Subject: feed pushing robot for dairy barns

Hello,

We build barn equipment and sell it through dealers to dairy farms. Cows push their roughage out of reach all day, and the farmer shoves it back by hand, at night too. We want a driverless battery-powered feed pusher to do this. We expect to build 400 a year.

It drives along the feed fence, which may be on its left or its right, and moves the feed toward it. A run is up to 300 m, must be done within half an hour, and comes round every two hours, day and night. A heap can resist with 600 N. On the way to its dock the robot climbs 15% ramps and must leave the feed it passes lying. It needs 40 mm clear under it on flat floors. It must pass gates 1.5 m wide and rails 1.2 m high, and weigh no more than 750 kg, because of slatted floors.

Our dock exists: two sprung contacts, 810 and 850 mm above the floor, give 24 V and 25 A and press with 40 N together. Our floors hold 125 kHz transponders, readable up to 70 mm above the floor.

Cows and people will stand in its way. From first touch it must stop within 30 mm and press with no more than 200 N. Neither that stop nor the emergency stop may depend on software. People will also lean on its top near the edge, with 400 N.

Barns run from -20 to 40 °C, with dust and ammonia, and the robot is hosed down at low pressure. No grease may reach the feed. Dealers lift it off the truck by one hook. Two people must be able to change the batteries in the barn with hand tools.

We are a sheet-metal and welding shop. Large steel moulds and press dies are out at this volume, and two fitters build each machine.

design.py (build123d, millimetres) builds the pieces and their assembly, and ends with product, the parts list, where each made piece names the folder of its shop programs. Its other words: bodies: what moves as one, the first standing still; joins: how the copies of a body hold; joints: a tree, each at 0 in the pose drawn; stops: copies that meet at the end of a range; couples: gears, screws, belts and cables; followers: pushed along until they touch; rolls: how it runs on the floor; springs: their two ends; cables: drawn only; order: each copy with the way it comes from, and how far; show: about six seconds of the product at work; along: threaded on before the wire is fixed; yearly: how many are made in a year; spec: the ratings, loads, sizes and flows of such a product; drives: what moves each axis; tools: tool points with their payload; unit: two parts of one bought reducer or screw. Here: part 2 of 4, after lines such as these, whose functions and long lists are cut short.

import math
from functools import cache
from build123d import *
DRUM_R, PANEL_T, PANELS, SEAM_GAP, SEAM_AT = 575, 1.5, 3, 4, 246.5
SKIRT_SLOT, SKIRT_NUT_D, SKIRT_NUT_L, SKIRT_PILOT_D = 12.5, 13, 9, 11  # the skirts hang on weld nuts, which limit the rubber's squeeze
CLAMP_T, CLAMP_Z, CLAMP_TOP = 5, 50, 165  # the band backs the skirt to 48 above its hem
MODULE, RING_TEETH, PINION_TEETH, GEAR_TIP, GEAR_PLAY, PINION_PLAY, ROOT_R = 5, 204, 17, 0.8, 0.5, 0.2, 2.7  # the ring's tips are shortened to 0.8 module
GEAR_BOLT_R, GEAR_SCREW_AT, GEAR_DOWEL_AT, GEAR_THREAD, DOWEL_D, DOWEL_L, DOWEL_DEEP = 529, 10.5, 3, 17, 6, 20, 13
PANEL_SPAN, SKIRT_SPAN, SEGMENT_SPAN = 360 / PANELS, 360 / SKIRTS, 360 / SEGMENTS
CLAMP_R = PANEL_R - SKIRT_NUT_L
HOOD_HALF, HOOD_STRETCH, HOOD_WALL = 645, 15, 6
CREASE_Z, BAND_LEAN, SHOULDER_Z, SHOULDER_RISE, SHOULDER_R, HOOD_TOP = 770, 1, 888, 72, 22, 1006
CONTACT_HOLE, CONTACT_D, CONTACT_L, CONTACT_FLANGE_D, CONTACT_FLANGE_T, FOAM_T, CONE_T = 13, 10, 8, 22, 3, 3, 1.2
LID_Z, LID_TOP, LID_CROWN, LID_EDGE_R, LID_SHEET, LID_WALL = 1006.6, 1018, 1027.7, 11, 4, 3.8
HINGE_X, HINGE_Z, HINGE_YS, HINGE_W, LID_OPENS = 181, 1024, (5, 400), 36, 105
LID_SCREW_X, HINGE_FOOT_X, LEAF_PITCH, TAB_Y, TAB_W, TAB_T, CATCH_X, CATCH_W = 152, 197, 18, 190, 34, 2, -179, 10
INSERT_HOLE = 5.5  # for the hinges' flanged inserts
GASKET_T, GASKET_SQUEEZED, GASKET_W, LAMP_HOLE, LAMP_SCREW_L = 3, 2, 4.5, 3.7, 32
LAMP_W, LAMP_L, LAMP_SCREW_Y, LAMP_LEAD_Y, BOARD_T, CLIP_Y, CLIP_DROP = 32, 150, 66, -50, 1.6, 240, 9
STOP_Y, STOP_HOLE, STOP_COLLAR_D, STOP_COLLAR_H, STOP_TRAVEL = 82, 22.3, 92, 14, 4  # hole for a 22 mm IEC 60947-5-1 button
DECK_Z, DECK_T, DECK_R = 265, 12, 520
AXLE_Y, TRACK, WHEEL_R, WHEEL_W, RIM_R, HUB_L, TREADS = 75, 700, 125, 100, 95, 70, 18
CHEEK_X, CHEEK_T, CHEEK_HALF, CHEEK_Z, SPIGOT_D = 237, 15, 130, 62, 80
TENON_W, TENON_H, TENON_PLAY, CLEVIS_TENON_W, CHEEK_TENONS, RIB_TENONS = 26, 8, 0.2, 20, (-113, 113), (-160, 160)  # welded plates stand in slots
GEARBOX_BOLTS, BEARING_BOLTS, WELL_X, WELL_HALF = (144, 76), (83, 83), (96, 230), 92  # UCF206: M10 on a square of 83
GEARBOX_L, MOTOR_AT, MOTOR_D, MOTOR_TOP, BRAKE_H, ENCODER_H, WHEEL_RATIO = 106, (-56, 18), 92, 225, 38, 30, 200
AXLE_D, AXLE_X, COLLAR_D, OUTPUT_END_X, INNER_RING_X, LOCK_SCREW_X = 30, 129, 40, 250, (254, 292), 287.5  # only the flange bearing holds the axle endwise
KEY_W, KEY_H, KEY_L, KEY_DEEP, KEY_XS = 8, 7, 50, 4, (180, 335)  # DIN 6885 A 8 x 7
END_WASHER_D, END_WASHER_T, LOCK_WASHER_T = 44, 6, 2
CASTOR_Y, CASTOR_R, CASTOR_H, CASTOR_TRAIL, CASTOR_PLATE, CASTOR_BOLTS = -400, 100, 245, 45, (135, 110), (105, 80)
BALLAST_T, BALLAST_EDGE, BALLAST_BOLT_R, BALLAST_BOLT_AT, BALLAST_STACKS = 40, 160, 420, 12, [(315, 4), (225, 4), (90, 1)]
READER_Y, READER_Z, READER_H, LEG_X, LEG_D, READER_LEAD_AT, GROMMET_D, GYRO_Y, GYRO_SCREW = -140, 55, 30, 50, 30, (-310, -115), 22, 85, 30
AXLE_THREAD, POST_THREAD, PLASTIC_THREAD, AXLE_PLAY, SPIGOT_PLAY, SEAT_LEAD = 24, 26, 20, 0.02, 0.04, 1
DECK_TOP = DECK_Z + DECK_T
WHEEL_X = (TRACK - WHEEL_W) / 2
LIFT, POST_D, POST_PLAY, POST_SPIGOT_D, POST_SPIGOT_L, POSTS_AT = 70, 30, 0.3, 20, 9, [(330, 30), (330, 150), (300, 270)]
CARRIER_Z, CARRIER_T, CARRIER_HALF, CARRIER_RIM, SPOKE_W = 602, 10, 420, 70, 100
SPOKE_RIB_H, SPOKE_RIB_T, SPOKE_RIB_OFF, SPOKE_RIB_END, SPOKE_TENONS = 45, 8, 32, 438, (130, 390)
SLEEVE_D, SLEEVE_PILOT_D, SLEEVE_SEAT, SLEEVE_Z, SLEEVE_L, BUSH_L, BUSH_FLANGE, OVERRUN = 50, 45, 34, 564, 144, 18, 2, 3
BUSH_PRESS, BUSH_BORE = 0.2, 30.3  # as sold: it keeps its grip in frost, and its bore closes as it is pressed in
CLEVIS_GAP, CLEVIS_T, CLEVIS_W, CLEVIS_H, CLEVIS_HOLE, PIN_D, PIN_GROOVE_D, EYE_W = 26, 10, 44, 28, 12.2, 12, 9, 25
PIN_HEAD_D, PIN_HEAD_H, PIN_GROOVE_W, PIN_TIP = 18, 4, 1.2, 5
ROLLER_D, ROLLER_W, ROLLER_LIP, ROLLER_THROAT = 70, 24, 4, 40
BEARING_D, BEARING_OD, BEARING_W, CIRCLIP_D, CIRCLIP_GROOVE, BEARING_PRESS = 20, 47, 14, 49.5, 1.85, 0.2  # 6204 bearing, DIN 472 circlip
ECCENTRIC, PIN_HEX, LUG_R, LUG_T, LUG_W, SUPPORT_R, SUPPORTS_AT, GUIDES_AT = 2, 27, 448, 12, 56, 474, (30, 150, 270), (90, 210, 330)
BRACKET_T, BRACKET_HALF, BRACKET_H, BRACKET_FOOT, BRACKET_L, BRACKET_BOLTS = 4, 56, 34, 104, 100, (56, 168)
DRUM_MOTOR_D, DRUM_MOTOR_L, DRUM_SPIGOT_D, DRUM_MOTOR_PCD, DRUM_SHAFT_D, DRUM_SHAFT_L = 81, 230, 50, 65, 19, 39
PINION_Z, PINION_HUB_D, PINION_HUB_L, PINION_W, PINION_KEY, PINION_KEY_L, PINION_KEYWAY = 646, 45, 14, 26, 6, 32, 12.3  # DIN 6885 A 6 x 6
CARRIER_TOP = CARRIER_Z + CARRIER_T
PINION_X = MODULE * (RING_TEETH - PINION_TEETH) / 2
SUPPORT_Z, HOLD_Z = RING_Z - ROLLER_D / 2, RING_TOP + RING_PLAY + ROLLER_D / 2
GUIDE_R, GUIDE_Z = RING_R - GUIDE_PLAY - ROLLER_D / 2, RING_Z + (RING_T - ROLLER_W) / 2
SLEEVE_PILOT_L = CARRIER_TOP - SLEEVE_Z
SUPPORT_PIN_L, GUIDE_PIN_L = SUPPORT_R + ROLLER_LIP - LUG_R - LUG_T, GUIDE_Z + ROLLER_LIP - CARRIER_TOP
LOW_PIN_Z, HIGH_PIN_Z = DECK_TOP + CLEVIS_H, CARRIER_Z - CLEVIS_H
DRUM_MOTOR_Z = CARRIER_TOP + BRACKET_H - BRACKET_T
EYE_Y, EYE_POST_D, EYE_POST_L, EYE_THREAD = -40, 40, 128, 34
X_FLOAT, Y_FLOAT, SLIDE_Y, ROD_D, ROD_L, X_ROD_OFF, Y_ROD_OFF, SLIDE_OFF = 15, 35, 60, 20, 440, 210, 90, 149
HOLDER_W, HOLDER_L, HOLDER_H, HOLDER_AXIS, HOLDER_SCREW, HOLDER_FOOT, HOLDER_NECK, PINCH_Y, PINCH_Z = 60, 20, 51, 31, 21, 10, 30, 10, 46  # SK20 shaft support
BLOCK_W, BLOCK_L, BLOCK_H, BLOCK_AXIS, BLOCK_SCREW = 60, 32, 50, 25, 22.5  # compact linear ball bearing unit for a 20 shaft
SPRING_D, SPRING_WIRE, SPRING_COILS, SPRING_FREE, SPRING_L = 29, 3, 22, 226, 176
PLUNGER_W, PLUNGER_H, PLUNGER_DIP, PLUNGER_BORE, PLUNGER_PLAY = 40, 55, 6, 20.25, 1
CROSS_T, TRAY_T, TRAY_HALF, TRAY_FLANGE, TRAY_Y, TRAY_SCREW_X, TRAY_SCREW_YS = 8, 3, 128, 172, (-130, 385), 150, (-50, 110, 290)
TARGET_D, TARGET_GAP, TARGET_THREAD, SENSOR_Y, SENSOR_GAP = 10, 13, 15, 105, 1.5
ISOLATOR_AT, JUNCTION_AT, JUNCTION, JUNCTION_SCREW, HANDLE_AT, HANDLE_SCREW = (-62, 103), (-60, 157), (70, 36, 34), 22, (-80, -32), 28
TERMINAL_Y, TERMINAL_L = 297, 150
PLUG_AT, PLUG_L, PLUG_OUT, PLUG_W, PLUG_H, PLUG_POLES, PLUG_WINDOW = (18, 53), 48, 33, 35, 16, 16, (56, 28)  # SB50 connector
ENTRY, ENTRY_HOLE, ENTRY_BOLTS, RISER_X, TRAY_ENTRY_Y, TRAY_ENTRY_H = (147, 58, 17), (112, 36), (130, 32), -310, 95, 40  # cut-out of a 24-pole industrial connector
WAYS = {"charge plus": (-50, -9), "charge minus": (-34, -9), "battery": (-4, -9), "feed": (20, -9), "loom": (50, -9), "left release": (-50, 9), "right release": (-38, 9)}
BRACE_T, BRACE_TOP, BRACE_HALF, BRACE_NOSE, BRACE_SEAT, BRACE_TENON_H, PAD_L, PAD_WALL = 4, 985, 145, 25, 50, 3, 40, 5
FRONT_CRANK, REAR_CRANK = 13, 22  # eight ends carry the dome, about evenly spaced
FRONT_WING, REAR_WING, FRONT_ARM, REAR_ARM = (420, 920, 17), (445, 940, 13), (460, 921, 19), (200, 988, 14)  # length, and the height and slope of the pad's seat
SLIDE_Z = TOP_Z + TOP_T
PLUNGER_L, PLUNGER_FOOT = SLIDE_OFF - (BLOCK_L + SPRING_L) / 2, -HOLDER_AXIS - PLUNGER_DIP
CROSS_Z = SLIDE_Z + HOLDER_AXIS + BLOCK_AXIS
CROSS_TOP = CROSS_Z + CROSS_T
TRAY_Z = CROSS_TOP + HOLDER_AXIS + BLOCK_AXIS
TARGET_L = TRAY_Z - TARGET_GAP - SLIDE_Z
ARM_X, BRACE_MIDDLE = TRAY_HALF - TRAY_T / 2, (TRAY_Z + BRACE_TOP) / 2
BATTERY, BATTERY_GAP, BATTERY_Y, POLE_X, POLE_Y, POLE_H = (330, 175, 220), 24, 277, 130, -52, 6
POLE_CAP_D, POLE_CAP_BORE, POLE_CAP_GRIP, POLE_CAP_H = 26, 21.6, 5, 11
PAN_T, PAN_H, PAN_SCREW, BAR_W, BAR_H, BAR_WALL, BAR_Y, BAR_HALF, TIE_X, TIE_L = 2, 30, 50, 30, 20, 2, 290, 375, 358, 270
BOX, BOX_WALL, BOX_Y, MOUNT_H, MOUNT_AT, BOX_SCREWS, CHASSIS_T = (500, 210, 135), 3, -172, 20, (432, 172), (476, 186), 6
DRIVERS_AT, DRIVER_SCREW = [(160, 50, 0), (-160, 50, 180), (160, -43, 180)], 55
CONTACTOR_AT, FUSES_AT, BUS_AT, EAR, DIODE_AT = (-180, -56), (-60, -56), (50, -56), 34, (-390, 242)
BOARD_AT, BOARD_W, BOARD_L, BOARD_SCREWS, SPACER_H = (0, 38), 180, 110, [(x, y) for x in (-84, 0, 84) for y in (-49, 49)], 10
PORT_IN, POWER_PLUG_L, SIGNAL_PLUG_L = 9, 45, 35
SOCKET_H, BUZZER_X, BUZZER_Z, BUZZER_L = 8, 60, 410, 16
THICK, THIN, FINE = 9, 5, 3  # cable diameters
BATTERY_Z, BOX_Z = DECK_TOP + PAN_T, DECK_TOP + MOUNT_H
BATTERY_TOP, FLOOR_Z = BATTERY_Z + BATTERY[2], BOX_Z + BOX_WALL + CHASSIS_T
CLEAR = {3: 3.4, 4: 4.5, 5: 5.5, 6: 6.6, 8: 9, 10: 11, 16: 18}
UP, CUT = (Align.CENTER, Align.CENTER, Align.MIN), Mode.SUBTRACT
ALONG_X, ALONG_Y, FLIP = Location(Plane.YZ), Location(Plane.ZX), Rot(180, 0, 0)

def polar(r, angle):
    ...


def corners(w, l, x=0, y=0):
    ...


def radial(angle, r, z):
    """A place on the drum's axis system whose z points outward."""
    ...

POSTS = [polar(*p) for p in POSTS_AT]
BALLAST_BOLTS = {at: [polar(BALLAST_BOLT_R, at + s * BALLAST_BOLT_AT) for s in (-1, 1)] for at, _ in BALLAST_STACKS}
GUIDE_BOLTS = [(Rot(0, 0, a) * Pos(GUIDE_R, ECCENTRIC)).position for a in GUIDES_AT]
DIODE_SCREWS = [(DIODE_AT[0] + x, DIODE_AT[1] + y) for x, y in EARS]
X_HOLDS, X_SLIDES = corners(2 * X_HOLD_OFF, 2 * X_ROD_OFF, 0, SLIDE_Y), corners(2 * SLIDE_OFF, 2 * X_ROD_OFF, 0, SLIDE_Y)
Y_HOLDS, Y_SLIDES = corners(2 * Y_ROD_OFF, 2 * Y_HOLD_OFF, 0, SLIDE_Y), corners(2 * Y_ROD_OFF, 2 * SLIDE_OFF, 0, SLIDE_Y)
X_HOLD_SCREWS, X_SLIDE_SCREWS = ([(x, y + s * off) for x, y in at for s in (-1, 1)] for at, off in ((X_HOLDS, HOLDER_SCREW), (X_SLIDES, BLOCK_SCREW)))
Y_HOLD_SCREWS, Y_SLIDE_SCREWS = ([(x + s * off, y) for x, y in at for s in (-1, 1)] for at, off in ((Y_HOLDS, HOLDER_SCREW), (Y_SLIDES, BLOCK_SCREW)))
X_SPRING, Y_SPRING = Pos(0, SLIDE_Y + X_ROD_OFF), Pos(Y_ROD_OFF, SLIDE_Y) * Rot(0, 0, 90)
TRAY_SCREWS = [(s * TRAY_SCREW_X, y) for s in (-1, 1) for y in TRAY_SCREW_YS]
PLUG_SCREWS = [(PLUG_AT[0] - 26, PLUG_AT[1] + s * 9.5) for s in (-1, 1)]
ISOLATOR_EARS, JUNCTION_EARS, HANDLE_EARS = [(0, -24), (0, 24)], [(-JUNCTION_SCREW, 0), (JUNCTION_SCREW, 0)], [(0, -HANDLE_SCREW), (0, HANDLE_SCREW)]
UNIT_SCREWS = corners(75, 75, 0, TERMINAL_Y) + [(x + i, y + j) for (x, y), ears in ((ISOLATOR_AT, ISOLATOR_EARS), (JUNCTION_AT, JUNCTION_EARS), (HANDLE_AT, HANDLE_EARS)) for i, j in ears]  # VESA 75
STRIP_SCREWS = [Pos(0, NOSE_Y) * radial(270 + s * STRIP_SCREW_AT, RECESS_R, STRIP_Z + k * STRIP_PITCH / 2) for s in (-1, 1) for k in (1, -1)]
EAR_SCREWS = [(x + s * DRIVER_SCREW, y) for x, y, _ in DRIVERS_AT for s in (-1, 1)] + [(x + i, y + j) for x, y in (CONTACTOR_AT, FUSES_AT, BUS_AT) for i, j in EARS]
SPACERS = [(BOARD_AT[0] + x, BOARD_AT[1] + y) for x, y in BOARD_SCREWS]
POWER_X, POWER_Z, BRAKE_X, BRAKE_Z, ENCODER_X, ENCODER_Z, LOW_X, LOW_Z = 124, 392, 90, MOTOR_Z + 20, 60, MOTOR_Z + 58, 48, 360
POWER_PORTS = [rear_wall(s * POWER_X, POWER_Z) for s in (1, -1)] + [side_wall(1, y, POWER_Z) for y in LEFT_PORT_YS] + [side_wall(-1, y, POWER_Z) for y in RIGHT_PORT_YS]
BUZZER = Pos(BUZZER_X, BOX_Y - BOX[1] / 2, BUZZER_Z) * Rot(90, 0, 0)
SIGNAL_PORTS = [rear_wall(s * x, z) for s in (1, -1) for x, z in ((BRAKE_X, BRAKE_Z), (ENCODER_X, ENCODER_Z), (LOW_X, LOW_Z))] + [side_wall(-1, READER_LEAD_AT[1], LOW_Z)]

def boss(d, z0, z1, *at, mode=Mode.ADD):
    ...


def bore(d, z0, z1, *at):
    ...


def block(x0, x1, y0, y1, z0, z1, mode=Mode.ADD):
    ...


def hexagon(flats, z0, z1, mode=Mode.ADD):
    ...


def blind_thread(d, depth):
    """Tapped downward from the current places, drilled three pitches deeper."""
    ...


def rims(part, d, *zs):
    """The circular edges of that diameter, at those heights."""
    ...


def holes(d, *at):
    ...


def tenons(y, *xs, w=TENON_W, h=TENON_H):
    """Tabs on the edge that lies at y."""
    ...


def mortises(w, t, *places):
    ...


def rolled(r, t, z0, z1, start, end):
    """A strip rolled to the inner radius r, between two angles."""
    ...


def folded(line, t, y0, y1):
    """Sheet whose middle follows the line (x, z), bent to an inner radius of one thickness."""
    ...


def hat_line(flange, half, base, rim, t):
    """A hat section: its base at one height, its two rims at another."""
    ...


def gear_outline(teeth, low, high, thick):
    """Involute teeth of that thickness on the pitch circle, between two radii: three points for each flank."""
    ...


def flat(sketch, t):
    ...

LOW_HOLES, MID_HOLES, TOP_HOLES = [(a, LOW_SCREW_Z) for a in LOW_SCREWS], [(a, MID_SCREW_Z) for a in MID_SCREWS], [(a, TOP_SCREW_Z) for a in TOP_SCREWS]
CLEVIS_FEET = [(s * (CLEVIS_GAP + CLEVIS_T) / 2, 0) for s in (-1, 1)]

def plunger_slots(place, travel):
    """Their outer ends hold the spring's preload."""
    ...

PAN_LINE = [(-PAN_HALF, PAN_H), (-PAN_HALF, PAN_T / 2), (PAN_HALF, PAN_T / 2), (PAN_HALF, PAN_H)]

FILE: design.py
def make_battery_tray():
    length = BATTERY[0] + BATTERY_GAP / 2 + 4
    with BuildPart() as tray:
        add(folded(PAN_LINE, PAN_T, -length, length))
        bore(CLEAR[6], 0, PAN_T, (-PAN_SCREW, 0), (PAN_SCREW, 0))
    return tray.part


def make_battery_bar():
    with BuildPart() as bar:
        with BuildSketch(Plane.YZ):
            RectangleRounded(BAR_W, BAR_H, 1.5 * BAR_WALL)
            RectangleRounded(BAR_W - 2 * BAR_WALL, BAR_H - 2 * BAR_WALL, 0.5 * BAR_WALL, mode=CUT)
        extrude(amount=BAR_HALF, both=True)
        bore(CLEAR[8], -BAR_H, BAR_H, (-TIE_X, 0), (TIE_X, 0))
    return bar.part


def make_mounting_plate():
    with BuildSketch() as plate:
        RectangleRounded(BOX[0] - 46, BOX[1] - 12, 5)
        holes(CLEAR[6], *corners(*MOUNT_AT))
        holes(4, *EAR_SCREWS)
        holes(3, *SPACERS)
    return flat(plate.sketch, CHASSIS_T)


def make_control_board():
    with BuildSketch() as board:
        RectangleRounded(BOARD_W, BOARD_L, 3)
        holes(3.2, *BOARD_SCREWS)
    return flat(board.sketch, BOARD_T)


# Carrier

def make_carrier():
    with BuildSketch() as window:
        apex, base = SPOKE_W, CARRIER_HALF - CARRIER_RIM
        Polygon((apex, 0), *[(base, s * (base - apex) * math.tan(math.pi / 6)) for s in (-1, 1)], align=None)
        fillet(window.vertices(), 25)
    with BuildSketch() as carrier:
        RegularPolygon(CARRIER_HALF, 6, major_radius=False, rotation=30)
        fillet(carrier.vertices(), 40)
        with Locations((PINION_X - 25, 0)):
            RectangleRounded(BRACKET_L + 50, 2 * BRACKET_FOOT + 10, 15)
        with Locations((PINION_X + 50, 0)):
            SlotCenterToCenter(100, DRUM_MOTOR_D + 11, mode=CUT)
        with PolarLocations(0, 6):
            add(window.sketch, mode=CUT)
        mortises(CLEVIS_T, CLEVIS_TENON_W, *CLEVIS_FEET)
        mortises(LUG_T, TENON_W, *[Rot(0, 0, a) * Pos(LUG_R + LUG_T / 2, ECCENTRIC) for a in SUPPORTS_AT])
        mortises(TENON_W, SPOKE_RIB_T, *[Rot(0, 0, a) * Pos(x, SPOKE_RIB_OFF + SPOKE_RIB_T / 2) for a in SUPPORTS_AT for x in SPOKE_TENONS])
        holes(SLEEVE_PILOT_D + TENON_PLAY, *POSTS)
        holes(10, *[(p.X, p.Y) for p in GUIDE_BOLTS])
        holes(8, *corners(*BRACKET_BOLTS, PINION_X))
    return flat(carrier.sketch, CARRIER_T)


def make_spoke_rib():
    """The three ribs pass the middle on the same hand, and each one's tail meets the next."""
    tail = -SPOKE_RIB_OFF * math.sqrt(3) + 0.2
    with BuildSketch() as rib:
        Polygon((tail, 0), (SPOKE_RIB_END, 0), (SPOKE_RIB_END, SPOKE_RIB_H / 3), (SPOKE_RIB_END - 100, SPOKE_RIB_H), (tail, SPOKE_RIB_H), align=None)
        tenons(0, *SPOKE_TENONS)
    return flat(rib.sketch, SPOKE_RIB_T)


def make_guide_sleeve():
    with BuildPart() as sleeve:
        boss(SLEEVE_PILOT_D, 0, SLEEVE_PILOT_L)
        boss(SLEEVE_D, SLEEVE_PILOT_L, SLEEVE_L)  # its shoulder stands square on the carrier
        bore(SLEEVE_SEAT, 0, SLEEVE_L)  # bored after welding, to the posts' pitch
        chamfer(rims(sleeve, SLEEVE_PILOT_D, 0), 1)
        chamfer(rims(sleeve, SLEEVE_SEAT, 0, SLEEVE_L), 0.8)
    return sleeve.part


def make_roller_lug():
    """One roller carries the running ring, and one right over it holds the ring down, so the ring needn't be flat."""
    with BuildSketch() as lug:
        with Locations((0, HOLD_Z - SUPPORT_Z)):
            Rectangle(LUG_W, HOLD_Z - CARRIER_TOP, align=(Align.CENTER, Align.MAX))
            Circle(LUG_W / 2)
        tenons(CARRIER_TOP - SUPPORT_Z, 0)
        holes(10, (0, 0), (0, HOLD_Z - SUPPORT_Z))
    return flat(lug.sketch, LUG_T)


def eccentric_pin(length):
    """A spanner on the hexagon turns the seat about the bolt, which then clamps it."""
    top = length + BEARING_W - 0.2
    with BuildPart() as pin:
        hexagon(PIN_HEX, 0, length)
        boss(BEARING_D, length, top)
        chamfer(rims(pin, BEARING_D, top), 0.5)
        bore(10.5, 0, top, (ECCENTRIC, 0))
    return pin.part


def make_support_pin():
    return eccentric_pin(SUPPORT_PIN_L)


def make_guide_pin():
    return eccentric_pin(GUIDE_PIN_L)


def make_drum_roller():
    seat = BEARING_OD - BEARING_PRESS
    with BuildPart() as wheel:
        boss(ROLLER_D, 0, ROLLER_W)
        bore(ROLLER_THROAT, 0, ROLLER_W)
        bore(seat, ROLLER_LIP, ROLLER_W)
        bore(CIRCLIP_D, ROLLER_LIP + BEARING_W, ROLLER_LIP + BEARING_W + CIRCLIP_GROOVE)
        chamfer(rims(wheel, seat, ROLLER_W) + rims(wheel, ROLLER_D, 0, ROLLER_W), 1)
    return wheel.part


BRACKET_LINE = hat_line(BRACKET_FOOT, BRACKET_HALF, BRACKET_H - BRACKET_T / 2, BRACKET_T / 2, BRACKET_T)
DRUM_MOTOR_SCREWS = [polar(DRUM_MOTOR_PCD / 2, 45 + 90 * k) for k in range(4)]


def make_motor_bracket():
    with BuildPart() as bracket:
        add(folded(BRACKET_LINE, BRACKET_T, -BRACKET_L / 2, BRACKET_L / 2))
        bore(DRUM_SPIGOT_D + 0.4, 0, BRACKET_H)
        bore(CLEAR[6], 0, BRACKET_H, *DRUM_MOTOR_SCREWS)
        with BuildSketch():
            with Locations(*corners(*BRACKET_BOLTS[::-1])):
                SlotCenterToCenter(6, CLEAR[8], rotation=90)  # sets the mesh
        extrude(amount=BRACKET_T, mode=CUT)
    return bracket.part


def make_pinion():
    pitch, top = MODULE * PINION_TEETH / 2, PINION_HUB_L + PINION_W
    root, base, thick = pitch - 1.25 * MODULE, pitch * math.cos(math.radians(20)), math.pi * MODULE / 2 - PINION_PLAY
    flanks = gear_outline(PINION_TEETH, base, pitch + MODULE, thick)
    sunk = lambda p: (p[0] * root / base, p[1] * root / base)
    with BuildPart() as pinion:
        boss(PINION_HUB_D, 0, PINION_HUB_L)
        with BuildSketch(Plane.XY.offset(PINION_HUB_L)):
            with BuildLine():
                for rising, falling, following in zip(flanks[::2], flanks[1::2], flanks[2::2] + flanks[:1]):
                    Spline(*rising)
                    RadiusArc(rising[-1], falling[0], -pitch - MODULE)
                    Spline(*falling)
                    FilletPolyline(falling[-1], sunk(falling[-1]), sunk(following[0]), following[0], radius=ROOT_R)
            make_face()
        extrude(amount=PINION_W)
        bore(DRUM_SHAFT_D, 0, top)
        chamfer(rims(pinion, DRUM_SHAFT_D, 0) + rims(pinion, PINION_HUB_D, 0), 0.5)
        block(0, PINION_KEYWAY, -PINION_KEY / 2, PINION_KEY / 2, 0, top, CUT)
        with Locations(ALONG_X):
            bore(6, 0, PINION_HUB_D, (0, PINION_HUB_L / 2))
    return pinion.part


# The hood's cross slide

def tube(d, bore_d, length):
    with BuildPart() as piece:
        boss(d, 0, length)
        bore(bore_d, 0, length)
    return piece.part


def make_centring_spring():
    return tube(SPRING_D, SPRING_D - 2 * SPRING_WIRE, SPRING_L)


def make_spring_plunger():
    """The spring presses its foot on the end of a slot, so the hood stays centred until a slide block lifts it off."""
    with BuildPart() as plunger:
        block(0, PLUNGER_L, -PLUNGER_W / 2, PLUNGER_W / 2, PLUNGER_FOOT, PLUNGER_FOOT + PLUNGER_H)
        with Locations(ALONG_X):
            bore(PLUNGER_BORE, 0, PLUNGER_L)
    return plunger.part


def make_cross_plate():
    with BuildSketch() as plate:
        with Locations((0, SLIDE_Y - X_ROD_OFF), (0, SLIDE_Y + X_ROD_OFF)):
            RectangleRounded(2 * SLIDE_OFF + BLOCK_L, BLOCK_W + 16, 10)
        with Locations((0, SLIDE_Y)):
            Rectangle(2 * Y_ROD_OFF + HOLDER_W + 16, 2 * X_ROD_OFF)
            RectangleRounded(2 * Y_ROD_OFF - HOLDER_W - 16, 2 * X_ROD_OFF - 120, 20, mode=CUT)
        plunger_slots(Y_SPRING, Y_FLOAT)
        holes(CLEAR[8], *X_SLIDE_SCREWS)
        holes(6, *Y_HOLD_SCREWS)
    return flat(plate.sketch, CROSS_T)


def make_bump_target():
    with BuildPart() as target:
        boss(TARGET_D, 0, TARGET_L)
        with Locations(FLIP):
            blind_thread(6, TARGET_THREAD)
    return target.part


TRAY_LINE = hat_line(TRAY_FLANGE, TRAY_HALF, TRAY_T / 2, HOOD_TOP - HOOD_WALL - TRAY_Z - TRAY_T / 2, TRAY_T)


def make_hood_tray():
    with BuildPart() as tray:
        add(folded(TRAY_LINE, TRAY_T, *TRAY_Y))
        with BuildSketch():
            with Locations((0, EYE_Y)):
                RectangleRounded(EYE_POST_D + 2 * X_FLOAT + 6, EYE_POST_D + 2 * Y_FLOAT + 6, 15)
        with BuildSketch(Plane.YZ.offset(-TRAY_HALF)):
            with Locations((TRAY_ENTRY_Y, TRAY_ENTRY_H)):
                RectangleRounded(*ENTRY_HOLE, 3)
                with GridLocations(*ENTRY_BOLTS, 2, 2):
                    Circle(CLEAR[5] / 2)
        with BuildSketch(Plane.YZ.offset(TRAY_HALF - TRAY_T)):
            with Locations((PLUG_AT[1], PLUG_WINDOW[1])):
                RectangleRounded(*PLUG_WINDOW, 8)
        extrude(amount=TRAY_T, mode=CUT)
        bore(CLEAR[8], 0, TRAY_T, *Y_SLIDE_SCREWS)
        bore(CLEAR[4], 0, TRAY_T, *UNIT_SCREWS)
        bore(12.3, 0, TRAY_T, (0, SENSOR_Y))
        bore(8.7, 0, HOOD_TOP - TRAY_Z, *TRAY_SCREWS)
        bore(CLEAR[3], 0, TRAY_T, *PLUG_SCREWS)
    return tray.part


def brace_end(length, seat, slope):
    """A tapered end, from its root at x = 0 to the sloped seat of its pad."""
    run, fall = polar(BRACE_SEAT / 2, slope)
    return [(0, TRAY_Z), (length, seat - fall - BRACE_NOSE), (length, seat - fall), (length - 2 * run, seat + fall), (0, BRACE_TOP)]


def wing_root(crank):
    """On a brace's rear face: x runs along the wing, which is cranked toward the front."""
    return Pos(BRACE_HALF, -2 * BRACE_T) * Rot(0, 0, -crank) * Pos(0, 2 * BRACE_T)


def brace(crank, wing):
    """It closes an end of the tray, and its two wings carry the hood's dome."""
    with BuildPart() as plate:
        with BuildSketch(Plane.XZ):
            with Locations((0, TRAY_Z)):
                Rectangle(BRACE_HALF, BRACE_TOP - TRAY_Z, align=Align.MIN)
            mortises(BRACE_T, TENON_W, (ARM_X, BRACE_MIDDLE))
        with BuildSketch(Plane(wing_root(crank) * Location(Plane.XZ))):
            Polygon(*brace_end(*wing), align=None)
        extrude(amount=BRACE_T)
        add(Pos(BRACE_HALF, -2 * BRACE_T) * rolled(BRACE_T, BRACE_T, TRAY_Z, BRACE_TOP, 90 - crank, 90))
        mirror(about=Plane.YZ)
    return plate.part


def make_front_brace():
    return brace(FRONT_CRANK, FRONT_WING)


def make_rear_brace():
    return brace(REAR_CRANK, REAR_WING)


def arm(end):
    """It carries a wall of the tray on to the hood's dome."""
    with BuildSketch() as outline:
        Polygon(*brace_end(*end), align=None)
        with Locations((0, BRACE_MIDDLE)):
            Rectangle(2 * BRACE_TENON_H, TENON_W)
    return flat(outline.sketch, BRACE_T)


def make_front_arm():
    return arm(FRONT_ARM)


def make_rear_arm():
    return arm(REAR_ARM)


# Bought units

def make_wheel_gearmotor():
    with BuildPart() as case:
        block(-GEARBOX_L, 0, -62, 68, -58, 75)
        fillet(case.edges().filter_by(Axis.X), 14)
        block(-16, 0, -85, 85, -52, 52)
        boss(MOTOR_D, 75, MOTOR_TOP, MOTOR_AT)
        block(POWER_X - CHEEK_X - 12, MOTOR_AT[0] - 30, MOTOR_AT[1] - 36, MOTOR_AT[1] + 20, 170, 215)
        boss(16, 215, 227, (POWER_X - CHEEK_X, MOTOR_AT[1] - 22))
        with Locations(ALONG_X):
            boss(SPIGOT_D - 0.04, 0, 5)
            bore(45.1, -GEARBOX_L, 5)
            bore(97, MOTOR_AT[0] + 6.8, MOTOR_AT[0] + 19.2)
            bore(10, -16, 0, *corners(*GEARBOX_BOLTS))
        bore(12.1, 27.8, MOTOR_TOP, MOTOR_AT)
        bore(51, 109.8, 200.2, MOTOR_AT)
        with Locations(MOTOR_AT):
            bore(4, MOTOR_TOP - 10, MOTOR_TOP, *BRAKE_SCREWS)
    return case.part


BRAKE_SCREWS, ENCODER_SCREWS, RELEASE_R = [polar(36, 120 * k) for k in range(3)], [(0, -26), (0, 26)], 74


def make_wheel_motor_rotor():
    with BuildPart() as rotor:
        boss(12, 28, MOTOR_TOP + BRAKE_H + 20)
        boss(50, 110, 200)
    return rotor.part


def make_gearbox_output():
    start, end = AXLE_X - 1 - CHEEK_X, OUTPUT_END_X - CHEEK_X
    with BuildPart() as output:
        boss(45, start, end)
        boss(96, MOTOR_AT[0] + 7, MOTOR_AT[0] + 19)
        bore(AXLE_D, start, end)
        block(-KEY_W / 2, KEY_W / 2, 0, AXLE_D / 2 + 3.3, start, end, CUT)
    return output.part


def make_wheel_brake():
    with BuildPart() as brake:
        boss(84, 0, BRAKE_H)
        bore(90, 6, 10)
        boss(78, 6, 10)
        block(-50, -36, -8, 8, 12, 28)
        for z in (12, BRAKE_H - 4):  # the release lever, and the seat of its cable's sheath
            block(41, RELEASE_R + 6, -6, 6, z, z + 4)
        boss(2, 16, BRAKE_H - 4, (RELEASE_R, 0))
        bore(12.2, 0, BRAKE_H)
        bore(CLEAR[4], 0, BRAKE_H, *BRAKE_SCREWS)
        bore(3, BRAKE_H - 8, BRAKE_H, *ENCODER_SCREWS)
    return brake.part


def make_wheel_encoder():
    with BuildPart() as encoder:
        boss(60, 0, 2)
        boss(44, 2, ENCODER_H)
        block(-32, -18, -7, 7, 13, 27)
        bore(12.1, 0, 21)
        bore(CLEAR[3], 0, 2, *ENCODER_SCREWS)
    return encoder.part


def make_flange_bearing():
    with BuildPart() as housing:
        with BuildSketch():
            RectangleRounded(108, 108, 12)
            holes(12, *corners(*BEARING_BOLTS))
        extrude(amount=14)
        boss(80, 14, 31)
        bore(46, 0, 31)
        bore(52.1, 9.9, 26.1)
    return housing.part


LOCK_SCREWS = [radial(a, AXLE_D / 2 - AXLE_PLAY / 2, LOCK_SCREW_X - CHEEK_X - CHEEK_T) for a in (30, 150)]


def make_flange_bearing_ring():
    start, end = (x - CHEEK_X - CHEEK_T for x in INNER_RING_X)
    with BuildPart() as ring:
        boss(40, start, end)
        boss(52, 10, 26)
        bore(AXLE_D, start, end)
        chamfer(rims(ring, AXLE_D, start, end), 1)
        with Locations(*LOCK_SCREWS):
            bore(6, -1, 6)
    return ring.part


def make_wheel_rim():
    with BuildPart() as rim:
        boss(2 * RIM_R, 0, WHEEL_W)
        bore(2 * RIM_R - 10, 0, WHEEL_W)
        boss(2 * RIM_R - 10, 40, 48)
        boss(60, 0, HUB_L)
        bore(30, 40, 48, *[polar(60, 60 * k) for k in range(6)])
        bore(AXLE_D, 0, HUB_L)
        chamfer(rims(rim, AXLE_D, 0), 1)
        block(-KEY_W / 2, KEY_W / 2, 0, AXLE_D / 2 + 3.3, 0, HUB_L, CUT)
    return rim.part


def make_tyre():
    with BuildPart() as tyre:
        boss(2 * WHEEL_R, 0, WHEEL_W)
        chamfer(rims(tyre, 2 * WHEEL_R, 0, WHEEL_W), 6)
        bore(2 * RIM_R, 0, WHEEL_W)
        for start, z in ((0, 0), (180 / TREADS, WHEEL_W / 2 + 8)):
            with PolarLocations(WHEEL_R, TREADS, start):
                block(-8, 1, -6, 6, z, z + WHEEL_W / 2 - 8, CUT)
    return tyre.part


def make_castor_plate():
    with BuildPart() as plate:
        with BuildSketch():
            RectangleRounded(*CASTOR_PLATE, 10)
            holes(CLEAR[10], *corners(*CASTOR_BOLTS))
        extrude(amount=-6)
        boss(80, -12, -6)
        boss(30, -22, -12)
        boss(56, -28, -22)
    return plate.part

def make_castor_fork():
    drop = CASTOR_R - CASTOR_H
    with BuildPart() as fork:
        boss(100, -36, -12)
        bore(30.1, -22, -12)
        bore(57, -29, -21.9)
        for x in (-38, 30):
            with BuildSketch(Plane.YZ.offset(x)):
                Polygon((-32, -16), (CASTOR_TRAIL - 22, drop - 16), (CASTOR_TRAIL + 22, drop - 16), (CASTOR_TRAIL + 22, drop + 30), (32, -16), align=None)
            extrude(amount=8)
        with Locations(Pos(0, CASTOR_TRAIL, drop) * ALONG_X):
            boss(20, -40, 40)
            hexagon(24, 38, 46)
            hexagon(24, -46, -38)
    return fork.part


def make_castor_wheel():
    with BuildPart() as wheel:
        boss(140, -25, 25)
        bore(124, 6, 25)
        bore(124, -25, -6)
        boss(56, -29.8, 29.8)
        bore(20.1, -30, 30)
    return wheel.part


def make_castor_tyre():
    with BuildPart() as tyre:
        boss(2 * CASTOR_R, -25, 25)
        fillet(rims(tyre, 2 * CASTOR_R, -25, 25), 10)
        bore(140, -25, 25)
    return tyre.part


def make_drum_gearmotor():
    with BuildPart() as case:
        boss(DRUM_MOTOR_D, -90, 0)
        boss(DRUM_MOTOR_D - 5, -DRUM_MOTOR_L + 12, -90)
        boss(18, -DRUM_MOTOR_L, -DRUM_MOTOR_L + 12)
        boss(DRUM_SPIGOT_D, 0, 3)
        bore(25.1, -30, 3)
        bore(41, -40.1, -29.9)
        bore(6, -14, 0, *DRUM_MOTOR_SCREWS)
    return case.part


def make_drum_motor_shaft():
    shoulder = PINION_Z - DRUM_MOTOR_Z
    with BuildPart() as shaft:
        boss(40, -40, -30)
        boss(25, -30, shoulder)
        boss(DRUM_SHAFT_D - 0.02, shoulder, shoulder + DRUM_SHAFT_L)
        with BuildSketch(Plane.YZ.offset(DRUM_SHAFT_D / 2 - 3.5)):
            with Locations((0, shoulder + DRUM_SHAFT_L / 2)):
                SlotOverall(PINION_KEY_L, PINION_KEY, rotation=90)
        extrude(amount=PINION_KEY, mode=CUT)
    return shaft.part


def make_actuator():
    with BuildPart() as case:
        block(-25, 25, -25, 105, 25, 85)
        fillet(case.edges().filter_by(Axis.Z), 12)
        boss(40, 85, 235)
        boss(48, 85, 195, (0, 70))
        block(-EYE_W / 2, EYE_W / 2, -12, 12, 0, 25)
        with Locations(ALONG_X):
            boss(24, -EYE_W / 2, EYE_W / 2)
            bore(CLEVIS_HOLE, -13, 13)
        bore(25.1, HIGH_PIN_Z - LOW_PIN_Z - 175, 235)
        bore(30.1, HIGH_PIN_Z - LOW_PIN_Z - 175, HIGH_PIN_Z - LOW_PIN_Z - 165 + LIFT)
    return case.part


def make_actuator_rod():
    with BuildPart() as rod:
        boss(25, -175, 13)
        boss(30, -175, -165)
        with Locations(ALONG_X):
            bore(CLEVIS_HOLE, -13, 13)
    return rod.part


PIN_GRIP = CLEVIS_GAP + 2 * CLEVIS_T + 0.5


def make_clevis_pin():
    with BuildPart() as pin:
        boss(PIN_HEAD_D, -PIN_HEAD_H, 0)
        boss(PIN_D, 0, PIN_GRIP)
        boss(PIN_GROOVE_D, PIN_GRIP, PIN_GRIP + PIN_GROOVE_W)  # groove for a DIN 6799 clip
        boss(PIN_D, PIN_GRIP + PIN_GROOVE_W, PIN_GRIP + PIN_TIP)
        chamfer(rims(pin, PIN_D, PIN_GRIP + PIN_TIP), 1)
    return pin.part


def make_guide_bush():
    with BuildPart() as bush:
        boss(42, -BUSH_FLANGE, 0)
        boss(SLEEVE_SEAT + BUSH_PRESS, 0, BUSH_L)
        bore(BUSH_BORE, -BUSH_FLANGE, BUSH_L)
    return bush.part


def make_rod_block():
    with BuildPart() as holder:
        Box(HOLDER_L, HOLDER_W, HOLDER_FOOT, align=UP)
        Box(HOLDER_L, HOLDER_NECK, HOLDER_H, align=UP)
        block(-HOLDER_L, HOLDER_L, -1, 1, HOLDER_AXIS, HOLDER_H, CUT)
        with Locations(ALONG_X):
            bore(ROD_D, -HOLDER_L, HOLDER_L, (0, HOLDER_AXIS))
        with Locations(Pos(0, 0, PINCH_Z) * ALONG_Y):
            bore(CLEAR[5], 0, HOLDER_NECK)
            bore(9, PINCH_Y, HOLDER_NECK)
            bore(5, -HOLDER_NECK, 0)
        bore(CLEAR[6], 0, HOLDER_FOOT, (0, -HOLDER_SCREW), (0, HOLDER_SCREW))
    return holder.part


def make_slide_rod():
    with BuildPart() as rod:
        boss(ROD_D, -ROD_L / 2, ROD_L / 2)
        chamfer(rims(rod, ROD_D, -ROD_L / 2, ROD_L / 2), 1)
    return rod.part


def make_slide_block():
    with BuildPart() as slider:
        Box(BLOCK_L, BLOCK_W, BLOCK_H, align=UP)
        with Locations(ALONG_X):
            bore(ROD_D + 0.04, -BLOCK_L, BLOCK_L, (0, BLOCK_AXIS))
        bore(8, 0, 20, (0, -BLOCK_SCREW), (0, BLOCK_SCREW))
    return slider.part


def make_hood_pad():
    with BuildPart() as pad:
        Box(PAD_L, BRACE_T + 6, 2 * PAD_WALL + 6, align=(Align.CENTER, Align.CENTER, Align.MAX))
        fillet(pad.edges().filter_by(Axis.X).group_by(Axis.Z)[-1], 3)
        block(-PAD_L, PAD_L, 0.2 - BRACE_T / 2, BRACE_T / 2 - 0.2, -4 * PAD_WALL, -PAD_WALL, CUT)
    return pad.part


def make_skirt_nut():
    with BuildPart() as piece:
        boss(SKIRT_NUT_D, 0, SKIRT_NUT_L)
        boss(SKIRT_PILOT_D, 0.5 - CLAMP_T, 0)
        bore(8, -CLAMP_T, SKIRT_NUT_L)
    return piece.part


def bearing_ring(d, bore_d):
    with BuildPart() as ring:
        boss(d, 0, BEARING_W)
        bore(bore_d, 0, BEARING_W)
        if d == BEARING_OD:
            for z in (0, BEARING_W - 0.4):
                bore(39, z, z + 0.4)  # the seals lie below the faces
        chamfer(rims(ring, BEARING_D, 0, BEARING_W) + rims(ring, BEARING_OD, 0, BEARING_W), 0.6)
    return ring.part


def open_ring(d, bore_d, t, mouth):
    with BuildPart() as clip:
        boss(d, 0, t)
        bore(bore_d, 0, t)
        block(0, d, -mouth / 2, mouth / 2, 0, t, CUT)
    return clip.part


def key(length, w, h):
    with BuildSketch() as outline:
        SlotOverall(length, w)
    return flat(outline.sketch, h)


def make_lifting_eye():
    with BuildPart() as eye:
        boss(20, -30, 0)
        boss(40, 0, 12)
        with Locations(Pos(0, 0, 36) * ALONG_Y):
            Torus(28, 8)
    return eye.part


def make_battery():
    length, width, height = BATTERY
    with BuildPart() as battery:
        Box(length, width, height, align=UP)
        fillet(battery.edges().filter_by(Axis.Z), 8)
        boss(22, height, height + POLE_H, (-POLE_X, POLE_Y), (POLE_X, POLE_Y))
        bore(8, height - 12, height + POLE_H, (-POLE_X, POLE_Y), (POLE_X, POLE_Y))
    return battery.part


def make_battery_lug():
    with BuildPart() as lug:
        boss(18, 0, 3)
        block(0, 16, -6, 6, 0, 3)
        with Locations(ALONG_X):
            boss(12, 14, 28, (0, 6.5))
        bore(8.4, 0, 3)
    return lug.part


def make_main_fuse():
    with BuildPart() as fuse:
        boss(20, 0, 3)
        block(0, 18, -10, 10, 0, 3)
        block(16, 44, -12, 12, 0, 22)
        bore(8.4, 0, 3)
    return fuse.part


def pole_cap(mouth):
    """It grips the pole and keeps the hose's jet off; the lug or the fuse leaves through its mouth."""
    with BuildPart() as cap:
        boss(POLE_CAP_D, -POLE_CAP_GRIP, POLE_CAP_H)
        bore(POLE_CAP_BORE, -POLE_CAP_GRIP, POLE_CAP_H - 2)
        block(0, POLE_CAP_D, -mouth / 2, mouth / 2, -POLE_CAP_GRIP, 3.2, CUT)
    return cap.part


def make_charge_lug():
    with BuildPart() as lug:
        boss(11, 0, 1)
        block(-5, 5, 0, 14, 0, 1)
        boss(11, 0, 16, (0, 14))
        bore(5.3, 0, 1)
    return lug.part


def make_control_box():
    length, width, height = BOX
    with BuildPart() as box:
        with BuildSketch():
            RectangleRounded(length, width, 10)
        extrude(amount=height)
        with BuildSketch(Plane.XY.offset(BOX_WALL)):
            RectangleRounded(length - 2 * BOX_WALL, width - 2 * BOX_WALL, 7)
        extrude(amount=height, mode=CUT)
        boss(20, height - 20, height, *corners(*BOX_SCREWS))
        bore(5, height - 15, height, *corners(*BOX_SCREWS))
        bore(CLEAR[6], 0, BOX_WALL, *corners(*MOUNT_AT))
        for d, places in ((20.4, POWER_PORTS), (12.3, SIGNAL_PORTS), (STOP_HOLE, [BUZZER])):
            with Locations(*[Pos(0, -BOX_Y, -BOX_Z) * place for place in places]):
                bore(d, -BOX_WALL, 0)
    return box.part


def make_box_cover():
    with BuildSketch() as cover:
        RectangleRounded(*BOX[:2], 10)
        holes(CLEAR[5], *corners(*BOX_SCREWS))
    return flat(cover.sketch, 5)


def make_rubber_mount():
    with BuildPart() as mount:
        boss(25, 0, MOUNT_H)
        boss(6, -10, 0)
        bore(6, MOUNT_H - 10, MOUNT_H)
    return mount.part


def port(d, flats, height):
    """A bulkhead socket with its plug."""
    with BuildPart() as body:
        boss(d, -PORT_IN, 0)
        hexagon(flats, 0, 4)
        boss(d, 4, 7)
        boss(flats, 7, height / 2)
        boss(d, height / 2, height)
    return body.part


def make_cable_entry():
    """Its halves close round cables that have their ends on."""
    with BuildPart() as frame:
        with BuildSketch():
            RectangleRounded(*ENTRY[:2], 4)
            holes(CLEAR[5], *corners(*ENTRY_BOLTS))
            for name, way in WAYS.items():
                holes((THIN if "release" in name else THICK) + 0.4, way)
        extrude(amount=ENTRY[2])
    return frame.part


def make_grommet():
    with BuildPart() as grommet:
        boss(GROMMET_D + 6, 0, 3)
        boss(GROMMET_D + 0.4, -DECK_T, 0)
        bore(THIN + 0.4, -DECK_T, 3)
    return grommet.part


def make_buzzer():
    with BuildPart() as buzzer:
        boss(29, 0, 9)
        boss(22, -BUZZER_L, 0)
        bore(5, 6, 9)
    return buzzer.part


def unit(w, l, h, sockets, ears):
    """An electric unit on a flanged base, with a plug on each of its sockets."""
    with BuildPart() as case:
        with BuildSketch():
            RectangleRounded(w, l, 3)
            with Locations(*ears):
                Circle(7)
            holes(CLEAR[4], *ears)
        extrude(amount=3)
        with BuildSketch():
            RectangleRounded(w, l, 3)
        extrude(amount=h - 8)
        with Locations(*sockets):
            block(-6, 6, -6, 6, h - 8, h)
    return case.part


DRIVER_H, CONTACTOR_H, FUSES_H, BUS_H, DIODE_H = 38, 50, 32, 24, 30
DRIVER_SOCKETS = {"motor": (-36, 0), "plus": (-8, -22), "minus": (14, -22), "can": (36, -22), "encoder": (10, 22)}
CONTACTOR_SOCKETS = {"in": (-16, 5), "in, second lug": (-16, 15), "out": (16, -10), "coil": (20, 23)}
FUSE_SOCKETS = {"live": (-38, 15), "logic": (-12, 15), "switched": (-30, -10), "out 1": (-8, -15), "out 2": (14, -15), "out 3": (36, -15)}
DIODE_SOCKETS = {"in": (0, -18), "out": (0, 18)}
BUS_SOCKETS = {"battery": (16, 15), "logic": (-16, 15), "charge": (-16, -15), "out 1": (16, 0), "out 2": (-16, 0), "out 3": (16, -15)}


def make_spacer():
    with BuildPart() as spacer:
        hexagon(5.5, 0, SPACER_H)
        boss(3, -4.5, 0)
        bore(3, 3, SPACER_H)
    return spacer.part


def make_reader():
    with BuildPart() as reader:
        with BuildSketch():
            RectangleRounded(150, 100, 12)
            holes(CLEAR[6], (-LEG_X, 0), (LEG_X, 0))
        extrude(amount=READER_H)
        bore(11, 0, 15, (-LEG_X, 0), (LEG_X, 0))
    return reader.part


def make_gyroscope():
    with BuildPart() as gyro:
        with BuildSketch():
            RectangleRounded(50, 2 * GYRO_SCREW + 14, 5)
            holes(CLEAR[5], (0, -GYRO_SCREW), (0, GYRO_SCREW))
        extrude(amount=4)
        block(-25, 25, -22, 22, 4, 24)
    return gyro.part


def make_bump_switch():
    with BuildPart() as switch:
        boss(12, -TRAY_T - TARGET_GAP + SENSOR_GAP, 24)
        hexagon(17, 0, 4)
        block(-7, 7, -7, 14, 24, 38)
    return switch.part


def make_isolator():
    with BuildPart() as isolator:
        with BuildSketch():
            RectangleRounded(64, 64, 8)
        extrude(amount=44)
        boss(46, 44, 52)
        block(-7, 7, -23, 23, 52, 68)
        bore(4, 0, 9, *ISOLATOR_EARS)
    return isolator.part


def make_junction_box():
    with BuildPart() as box:
        with BuildSketch():
            RectangleRounded(*JUNCTION[:2], 3)
        extrude(amount=JUNCTION[2])
        bore(4, 0, 9, *JUNCTION_EARS)
    return box.part


def make_release_handle():
    with BuildPart() as handle:
        block(-16, 16, -40, 40, 0, 12)
        block(-16, 16, 10, 40, 12, 56)
        with Locations(Pos(0, 22, 54) * ALONG_Y):
            boss(20, -62, 0)
        bore(4, 0, 9, *HANDLE_EARS)
    return handle.part


def make_terminal():
    with BuildPart() as terminal:
        with BuildSketch():
            RectangleRounded(190, TERMINAL_L, 8)
        extrude(amount=60)
        block(-77, 77, -48, 48, 58, 60, CUT)
        bore(4, 0, 9, *corners(75, 75))
    return terminal.part


def make_touchscreen():
    with BuildPart() as screen:
        Box(154, 96, 2, align=UP)
    return screen.part


def make_charge_socket():
    with BuildPart() as housing:
        block(-PLUG_L, 0, -PLUG_W / 2, PLUG_W / 2, 0, PLUG_H)
        bore(3.6, 0, PLUG_H, *[(x - PLUG_AT[0], y - PLUG_AT[1]) for x, y in PLUG_SCREWS])
    return housing.part


def make_charge_plug():
    with BuildPart() as housing:
        block(0, PLUG_OUT, -PLUG_W / 2, PLUG_W / 2, 0, PLUG_H)
    return housing.part


def make_hood_insert():
    with BuildPart() as insert:
        boss(9, -1, 0)
        boss(INSERT_HOLE + 0.08, 0, HOOD_WALL - 0.2)
        bore(4, -1, HOOD_WALL)
    return insert.part


def make_hinge_foot():
    foot, screw = HOOD_TOP - HINGE_Z, HINGE_FOOT_X - HINGE_X
    with BuildPart() as leaf:
        block(-4, screw + 7, -HINGE_W / 2, HINGE_W / 2, foot, foot + 3)
        block(-4, 0, -HINGE_W / 2, HINGE_W / 2, foot, -4)
        with Locations(ALONG_Y):
            boss(10, -HINGE_W / 2, HINGE_W / 2)
            bore(10.6, -8.1, 8.1)
            boss(4, -9, 9)
        bore(CLEAR[4], foot, foot + 3, (screw, -LEAF_PITCH / 2), (screw, LEAF_PITCH / 2))
    return leaf.part


def make_hinge_leaf():
    seat, screw = LID_TOP - HINGE_Z, LID_SCREW_X - HINGE_X
    with BuildPart() as leaf:
        block(screw - 6, -8, -HINGE_W / 2, HINGE_W / 2, seat, seat + 3)
        block(-10, -4.3, -8, 8, seat + 1, 0)
        with Locations(Rot(0, -LID_OPENS, 0)):
            block(0, 4, -8, 8, -12, 0)  # the tail that stops the open lid
            block(0, 4, -HINGE_W / 2, HINGE_W / 2, -12, -5.5)
        with Locations(ALONG_Y):
            boss(10, -8, 8)
            bore(4.04, -8, 8)
        bore(CLEAR[4], seat, seat + 3, (screw, -LEAF_PITCH / 2), (screw, LEAF_PITCH / 2))
    return leaf.part


def make_magnetic_catch():
    with BuildPart() as catch:
        with BuildSketch():
            RectangleRounded(CATCH_W, TAB_W - 4, 3)
        extrude(amount=LID_TOP - HOOD_TOP)
        bore(4, 0, 10, (0, -LEAF_PITCH / 2), (0, LEAF_PITCH / 2))
    return catch.part


def make_cable_clip():
    with BuildPart() as clip:
        block(-10, 10, -10, 10, -2, 0)
        block(-6, 6, -4, 4, -CLIP_DROP - 4, -2)
        block(-3.8, 3.8, -4, 4, -CLIP_DROP - 1.7, -CLIP_DROP + 1.7, CUT)
    return clip.part


def make_stop_collar():
    with BuildPart() as collar:
        boss(STOP_COLLAR_D, 0, STOP_COLLAR_H)
        bore(58, 2, STOP_COLLAR_H)
        fillet(rims(collar, STOP_COLLAR_D, STOP_COLLAR_H), 11)
        fillet(rims(collar, 58, STOP_COLLAR_H), 4)
        bore(STOP_HOLE, 0, 2)
    return collar.part


def make_stop_switch():
    with BuildPart() as switch:
        boss(29, 2, 4)
        boss(22, -22, 2)
        block(-7.5, 7.5, -7.5, 7.5, -48, -22)
        bore(10.1, -12, 4)
        bore(14.2, -12 - STOP_TRAVEL, -9)
    return switch.part


def make_stop_button():
    with BuildPart() as button:
        boss(40, 4 + STOP_TRAVEL, 13)
        fillet(rims(button, 40, 13), 3)
        boss(10, -9, 4 + STOP_TRAVEL)
        boss(14, -11, -9)
    return button.part


# Standard screws and nuts

HEADS = {"ISO4017": {8: (13, 5.3), 10: (16, 6.4), 16: (24, 10), 20: (30, 12.5)}, "ISO4762": {3: (5.5, 3), 4: (7, 4), 5: (8.5, 5), 6: (10, 6), 8: (13, 8)},
         "ISO7380": {4: (7.6, 2.2), 5: (9.5, 2.75), 6: (10.5, 3.3), 8: (14, 4.4)}}
SOCKET_KEY = {3: 2, 4: 2.5, 5: 3, 6: 4, 8: 5}


@cache
def screw(standard, d, length):
    with BuildPart() as piece:
        boss(d, -length, 0)
        if standard == "ISO4026":
            hexagon(d / 2, -d / 2, 0, CUT)
            return piece.part
        across, high = HEADS[standard][d]
        if standard == "ISO4017":
            hexagon(across, 0, high)
            return piece.part
        if standard == "ISO4762":
            boss(across, 0, high)
        else:
            with BuildSketch(Plane.XZ):
                with BuildLine():
                    Polyline((0.36 * d, high), (0, high), (0, 0), (across / 2, 0), (across / 2, 0.15 * high))
                    RadiusArc((across / 2, 0.15 * high), (0.36 * d, high), -0.55 * across)
                make_face()
            revolve(axis=Axis.Z)
        hexagon(SOCKET_KEY[d], 0.4 * high, high, CUT)
    return piece.part


def nut(d, flats, high, collar=0):
    with BuildPart() as piece:
        hexagon(flats, 0, high)
        if collar:
            boss(0.9 * flats, high, high + collar)
        bore(d, 0, high + collar)
    return piece.part


def make_lamp_screw():
    with BuildPart() as piece:
        boss(6.6, 0, 2.9)
        fillet(rims(piece, 6.6, 2.9), 1.2)
        boss(3.5, 2.8 - LAMP_SCREW_L, 0)
        with Locations((0, 0, -LAMP_SCREW_L)):
            Cone(0.35, 1.75, 2.8, align=UP)
    return piece.part


def make_dowel():
    with BuildPart() as pin:
        boss(DOWEL_D, 0, DOWEL_L)
        chamfer(rims(pin, DOWEL_D, 0, DOWEL_L), 0.6)
    return pin.part


def make_tie_rod():
    with BuildPart() as rod:
        boss(8, -TIE_L, 0)
    return rod.part


def make_clinch_nut():
    with BuildPart() as piece:
        boss(11, 0, 4)
        boss(8.7, -0.9, 0)
        bore(6, -0.9, 4)
    return piece.part


# Where the copies stand

def at(z, points, turn=Location()):
    return [Pos(x, y, z) * turn for x, y in points]


def within(frames, *places):
    return [frame * place for frame in frames for place in places]


DRIVES = [Pos(0, AXLE_Y, WHEEL_R) * Rot(0, 0, turn) for turn in (0, 180)]  # left, right; x points outward
on_axle = lambda x, *places: within(DRIVES, *[Pos(x, 0, 0) * ALONG_X * place for place in places or [Location()]])
AXLE_ENDS, FLANGE_BEARINGS = on_axle(WHEEL_X + HUB_L + END_WASHER_T), on_axle(CHEEK_X + CHEEK_T)
GEARMOTORS = within(DRIVES, Pos(CHEEK_X, 0, 0))
MOTORS = within(GEARMOTORS, Pos(*MOTOR_AT))
BRAKES = within(MOTORS, Pos(0, 0, MOTOR_TOP))
ENCODERS = within(BRAKES, Pos(0, 0, BRAKE_H))
CASTOR, CASTOR_AXLE = Pos(0, CASTOR_Y, CASTOR_H), Pos(0, CASTOR_Y + CASTOR_TRAIL, CASTOR_R) * ALONG_X
THIRDS = [Rot(0, 0, SEAM_AT + k * PANEL_SPAN) for k in range(PANELS)]
SKIRT_NUTS = within(THIRDS, *[radial(a, CLAMP_R, z) for a, z in LOW_HOLES])
SUPPORTS = [radial(a, SUPPORT_R, z) for z in (SUPPORT_Z, HOLD_Z) for a in SUPPORTS_AT]  # three under the running ring, three over it
GUIDES = [Rot(0, 0, a) * Pos(GUIDE_R, 0, GUIDE_Z) * Rot(0, 0, 90) for a in GUIDES_AT]
ROLLERS = SUPPORTS + GUIDES
ROLLER_BOLT = Pos(ECCENTRIC, 0, ROLLER_LIP + BEARING_W)
CLEVISES = [Pos(0, 0, LOW_PIN_Z) * ALONG_X, Pos(0, 0, HIGH_PIN_Z) * ALONG_X * Rot(0, 0, 180)]
DRUM_MOTOR, PINION = Pos(PINION_X, 0, DRUM_MOTOR_Z), Pos(PINION_X, 0, PINION_Z)
PIN_SEATS = within(CLEVISES, Pos(0, 0, -CLEVIS_GAP / 2 - CLEVIS_T))
BATTERIES = [Pos(s * (BATTERY[0] + BATTERY_GAP) / 2, BATTERY_Y, BATTERY_Z) for s in (1, -1)]
POLES = within(BATTERIES, *[Pos(s * POLE_X, POLE_Y, BATTERY[2] + POLE_H) for s in (1, -1)])  # minus, plus, minus, plus
LUG_SEATS = [pole * Rot(0, 0, turn) for pole, turn in zip(POLES, (-45, 180, 0))]
IN_BOX = Pos(0, BOX_Y, FLOOR_Z)
DRIVERS = [IN_BOX * Pos(x, y) * Rot(0, 0, turn) for x, y, turn in DRIVERS_AT]
CONTACTOR, FUSES, BUS, BOARD = IN_BOX * Pos(*CONTACTOR_AT), IN_BOX * Pos(*FUSES_AT), IN_BOX * Pos(*BUS_AT), IN_BOX * Pos(*BOARD_AT, SPACER_H)
DIODE = Pos(*DIODE_AT, DECK_TOP)
TOP_ENTRY, TRAY_ENTRY = Pos(RISER_X, 0, SLIDE_Z) * Rot(0, 0, 90), Pos(-TRAY_HALF - ENTRY[2], TRAY_ENTRY_Y, TRAY_Z + TRAY_ENTRY_H) * ALONG_X
HOLDERS = at(SLIDE_Z, X_HOLDS) + at(CROSS_TOP, Y_HOLDS, Rot(0, 0, 90))
SLIDERS = at(CROSS_Z, X_SLIDES, FLIP) + at(TRAY_Z, Y_SLIDES, Rot(0, 0, 90) * FLIP)
X_ROD_Z, Y_ROD_Z = SLIDE_Z + HOLDER_AXIS, CROSS_TOP + HOLDER_AXIS
SPRING_MIDDLES = [Pos(0, 0, X_ROD_Z) * X_SPRING, Pos(0, 0, Y_ROD_Z) * Y_SPRING]
PLUNGERS = within(SPRING_MIDDLES, *[Rot(0, 0, turn) * Pos(SPRING_L / 2, 0) for turn in (180, 0)])
FRONT_BRACE, REAR_BRACE = Pos(0, TRAY_Y[0]), Pos(0, TRAY_Y[1] + BRACE_T)
FRONT_ARMS, REAR_ARMS = ([Pos(s * ARM_X, y) * Rot(0, 0, turn) * Pos(0, BRACE_T / 2) for s in (1, -1)] for y, turn in ((TRAY_Y[0] - BRACE_T, -90), (TRAY_Y[1] + BRACE_T, 90)))


def pad_seat(root, length, seat, slope):
    return root * Pos(length - polar(BRACE_SEAT / 2, slope)[0], -BRACE_T / 2, seat) * Rot(0, slope, 0) * Pos(0, 0, PAD_WALL)


def wing_pads(place, crank, wing):
    return [pad_seat(place * root, *wing) for root in (wing_root(crank), Pos(-BRACE_HALF, -2 * BRACE_T) * Rot(0, 0, 180 + crank) * Pos(0, -BRACE_T))]


PADS = wing_pads(FRONT_BRACE, FRONT_CRANK, FRONT_WING) + wing_pads(REAR_BRACE, REAR_CRANK, REAR_WING) + [pad_seat(root, *FRONT_ARM) for root in FRONT_ARMS] + [pad_seat(root, *REAR_ARM) for root in REAR_ARMS]
HINGES, STOP = [Pos(HINGE_X, y, HINGE_Z) for y in HINGE_YS], Pos(0, STOP_Y, LID_CROWN)
CLIP = Pos(0, CLIP_Y, LID_CROWN - LID_WALL)
CONTACTS = within(STRIP_SCREWS, Rot(0, 180, 0))
STRIP_BACKS = within(CONTACTS, Pos(0, 0, CONTACT_L + CONTACT_FLANGE_T))
CHARGE_LUGS = STRIP_BACKS[2:]
STRIP_WASHERS = STRIP_BACKS[:2] + within(CHARGE_LUGS, Pos(0, 0, 1))

# Threads in metal take thread locker, but for the battery poles; through screws have lock nuts, and plastics grip theirs.
SCREWS = {  # standard, thread, length, places
    "Gearbox bolt": ("ISO4017", 10, 30, on_axle(CHEEK_X + CHEEK_T, *at(0, corners(*GEARBOX_BOLTS)))),
    "Bearing bolt": ("ISO4017", 10, 25, on_axle(CHEEK_X + CHEEK_T, *at(14, corners(*BEARING_BOLTS)))),
    "Bearing set screw": ("ISO4026", 6, 6, within(FLANGE_BEARINGS, *within(LOCK_SCREWS, Pos(0, 0, 6)))),
    "Axle bolt": ("ISO4017", 10, 25, within(AXLE_ENDS, Pos(0, 0, LOCK_WASHER_T))),
    "Brake screw": ("ISO4762", 4, 45, within(BRAKES, *at(BRAKE_H, BRAKE_SCREWS))),
    "Encoder screw": ("ISO4762", 3, 8, within(ENCODERS, *at(2, ENCODER_SCREWS))),
    "Castor bolt": ("ISO4017", 10, 25, at(CASTOR_H - 6, corners(*CASTOR_BOLTS, 0, CASTOR_Y), FLIP)),
    "Front ballast bolt": ("ISO4017", 16, 200, [p for a, _ in BALLAST_STACKS[:2] for p in at(DECK_TOP, BALLAST_BOLTS[a])]),
    "Rear ballast bolt": ("ISO4017", 16, 80, [p for a, _ in BALLAST_STACKS[2:] for p in at(DECK_TOP, BALLAST_BOLTS[a])]),
    "Reader screw": ("ISO4762", 6, 30, [p for z, turn in ((DECK_TOP, Location()), (READER_Z + 15, FLIP)) for p in at(z, [(-LEG_X, READER_Y), (LEG_X, READER_Y)], turn)]),
    "Gyroscope screw": ("ISO4762", 5, 12, at(DECK_TOP + 4, [(0, GYRO_Y - GYRO_SCREW), (0, GYRO_Y + GYRO_SCREW)])),
    "Post bolt": ("ISO4017", 10, 30, at(DECK_Z - END_WASHER_T, POSTS, FLIP) + at(SLIDE_Z + END_WASHER_T, POSTS)),
    "Tray screw": ("ISO4762", 6, 12, at(BATTERY_Z, [(0, BATTERY_Y - PAN_SCREW), (0, BATTERY_Y + PAN_SCREW)])),
    "Pole bolt": ("ISO4017", 8, 16, within(POLES, Pos(0, 0, 3))),
    "Box screw": ("ISO4762", 6, 16, within([IN_BOX], *at(0, corners(*MOUNT_AT)))),
    "Unit screw": ("ISO4762", 4, 8, within([IN_BOX], *at(3, EAR_SCREWS))),
    "Diode screw": ("ISO4762", 4, 12, at(DECK_TOP + 3, DIODE_SCREWS)),
    "Board screw": ("ISO4762", 3, 6, within([BOARD], *at(BOARD_T, BOARD_SCREWS))),
    "Cover screw": ("ISO4762", 5, 16, at(BOX_Z + BOX[2] + 5, corners(*BOX_SCREWS, 0, BOX_Y))),
    "Support bolt": ("ISO4017", 10, 45, within(SUPPORTS, ROLLER_BOLT * Pos(0, 0, 2.5))),
    "Guide bolt": ("ISO4017", 10, 100, within(GUIDES, ROLLER_BOLT * Pos(0, 0, 2.5))),
    "Drum motor screw": ("ISO4762", 6, 16, within([DRUM_MOTOR], *at(BRACKET_T, DRUM_MOTOR_SCREWS))),
    "Bracket bolt": ("ISO4017", 8, 16, at(CARRIER_TOP + BRACKET_T + 1.6, corners(*BRACKET_BOLTS, PINION_X))),
    "Pinion screw": ("ISO4026", 6, 10, [PINION * Pos(DRUM_SHAFT_D / 2 + 12.5, 0, PINION_HUB_L / 2) * ALONG_X]),
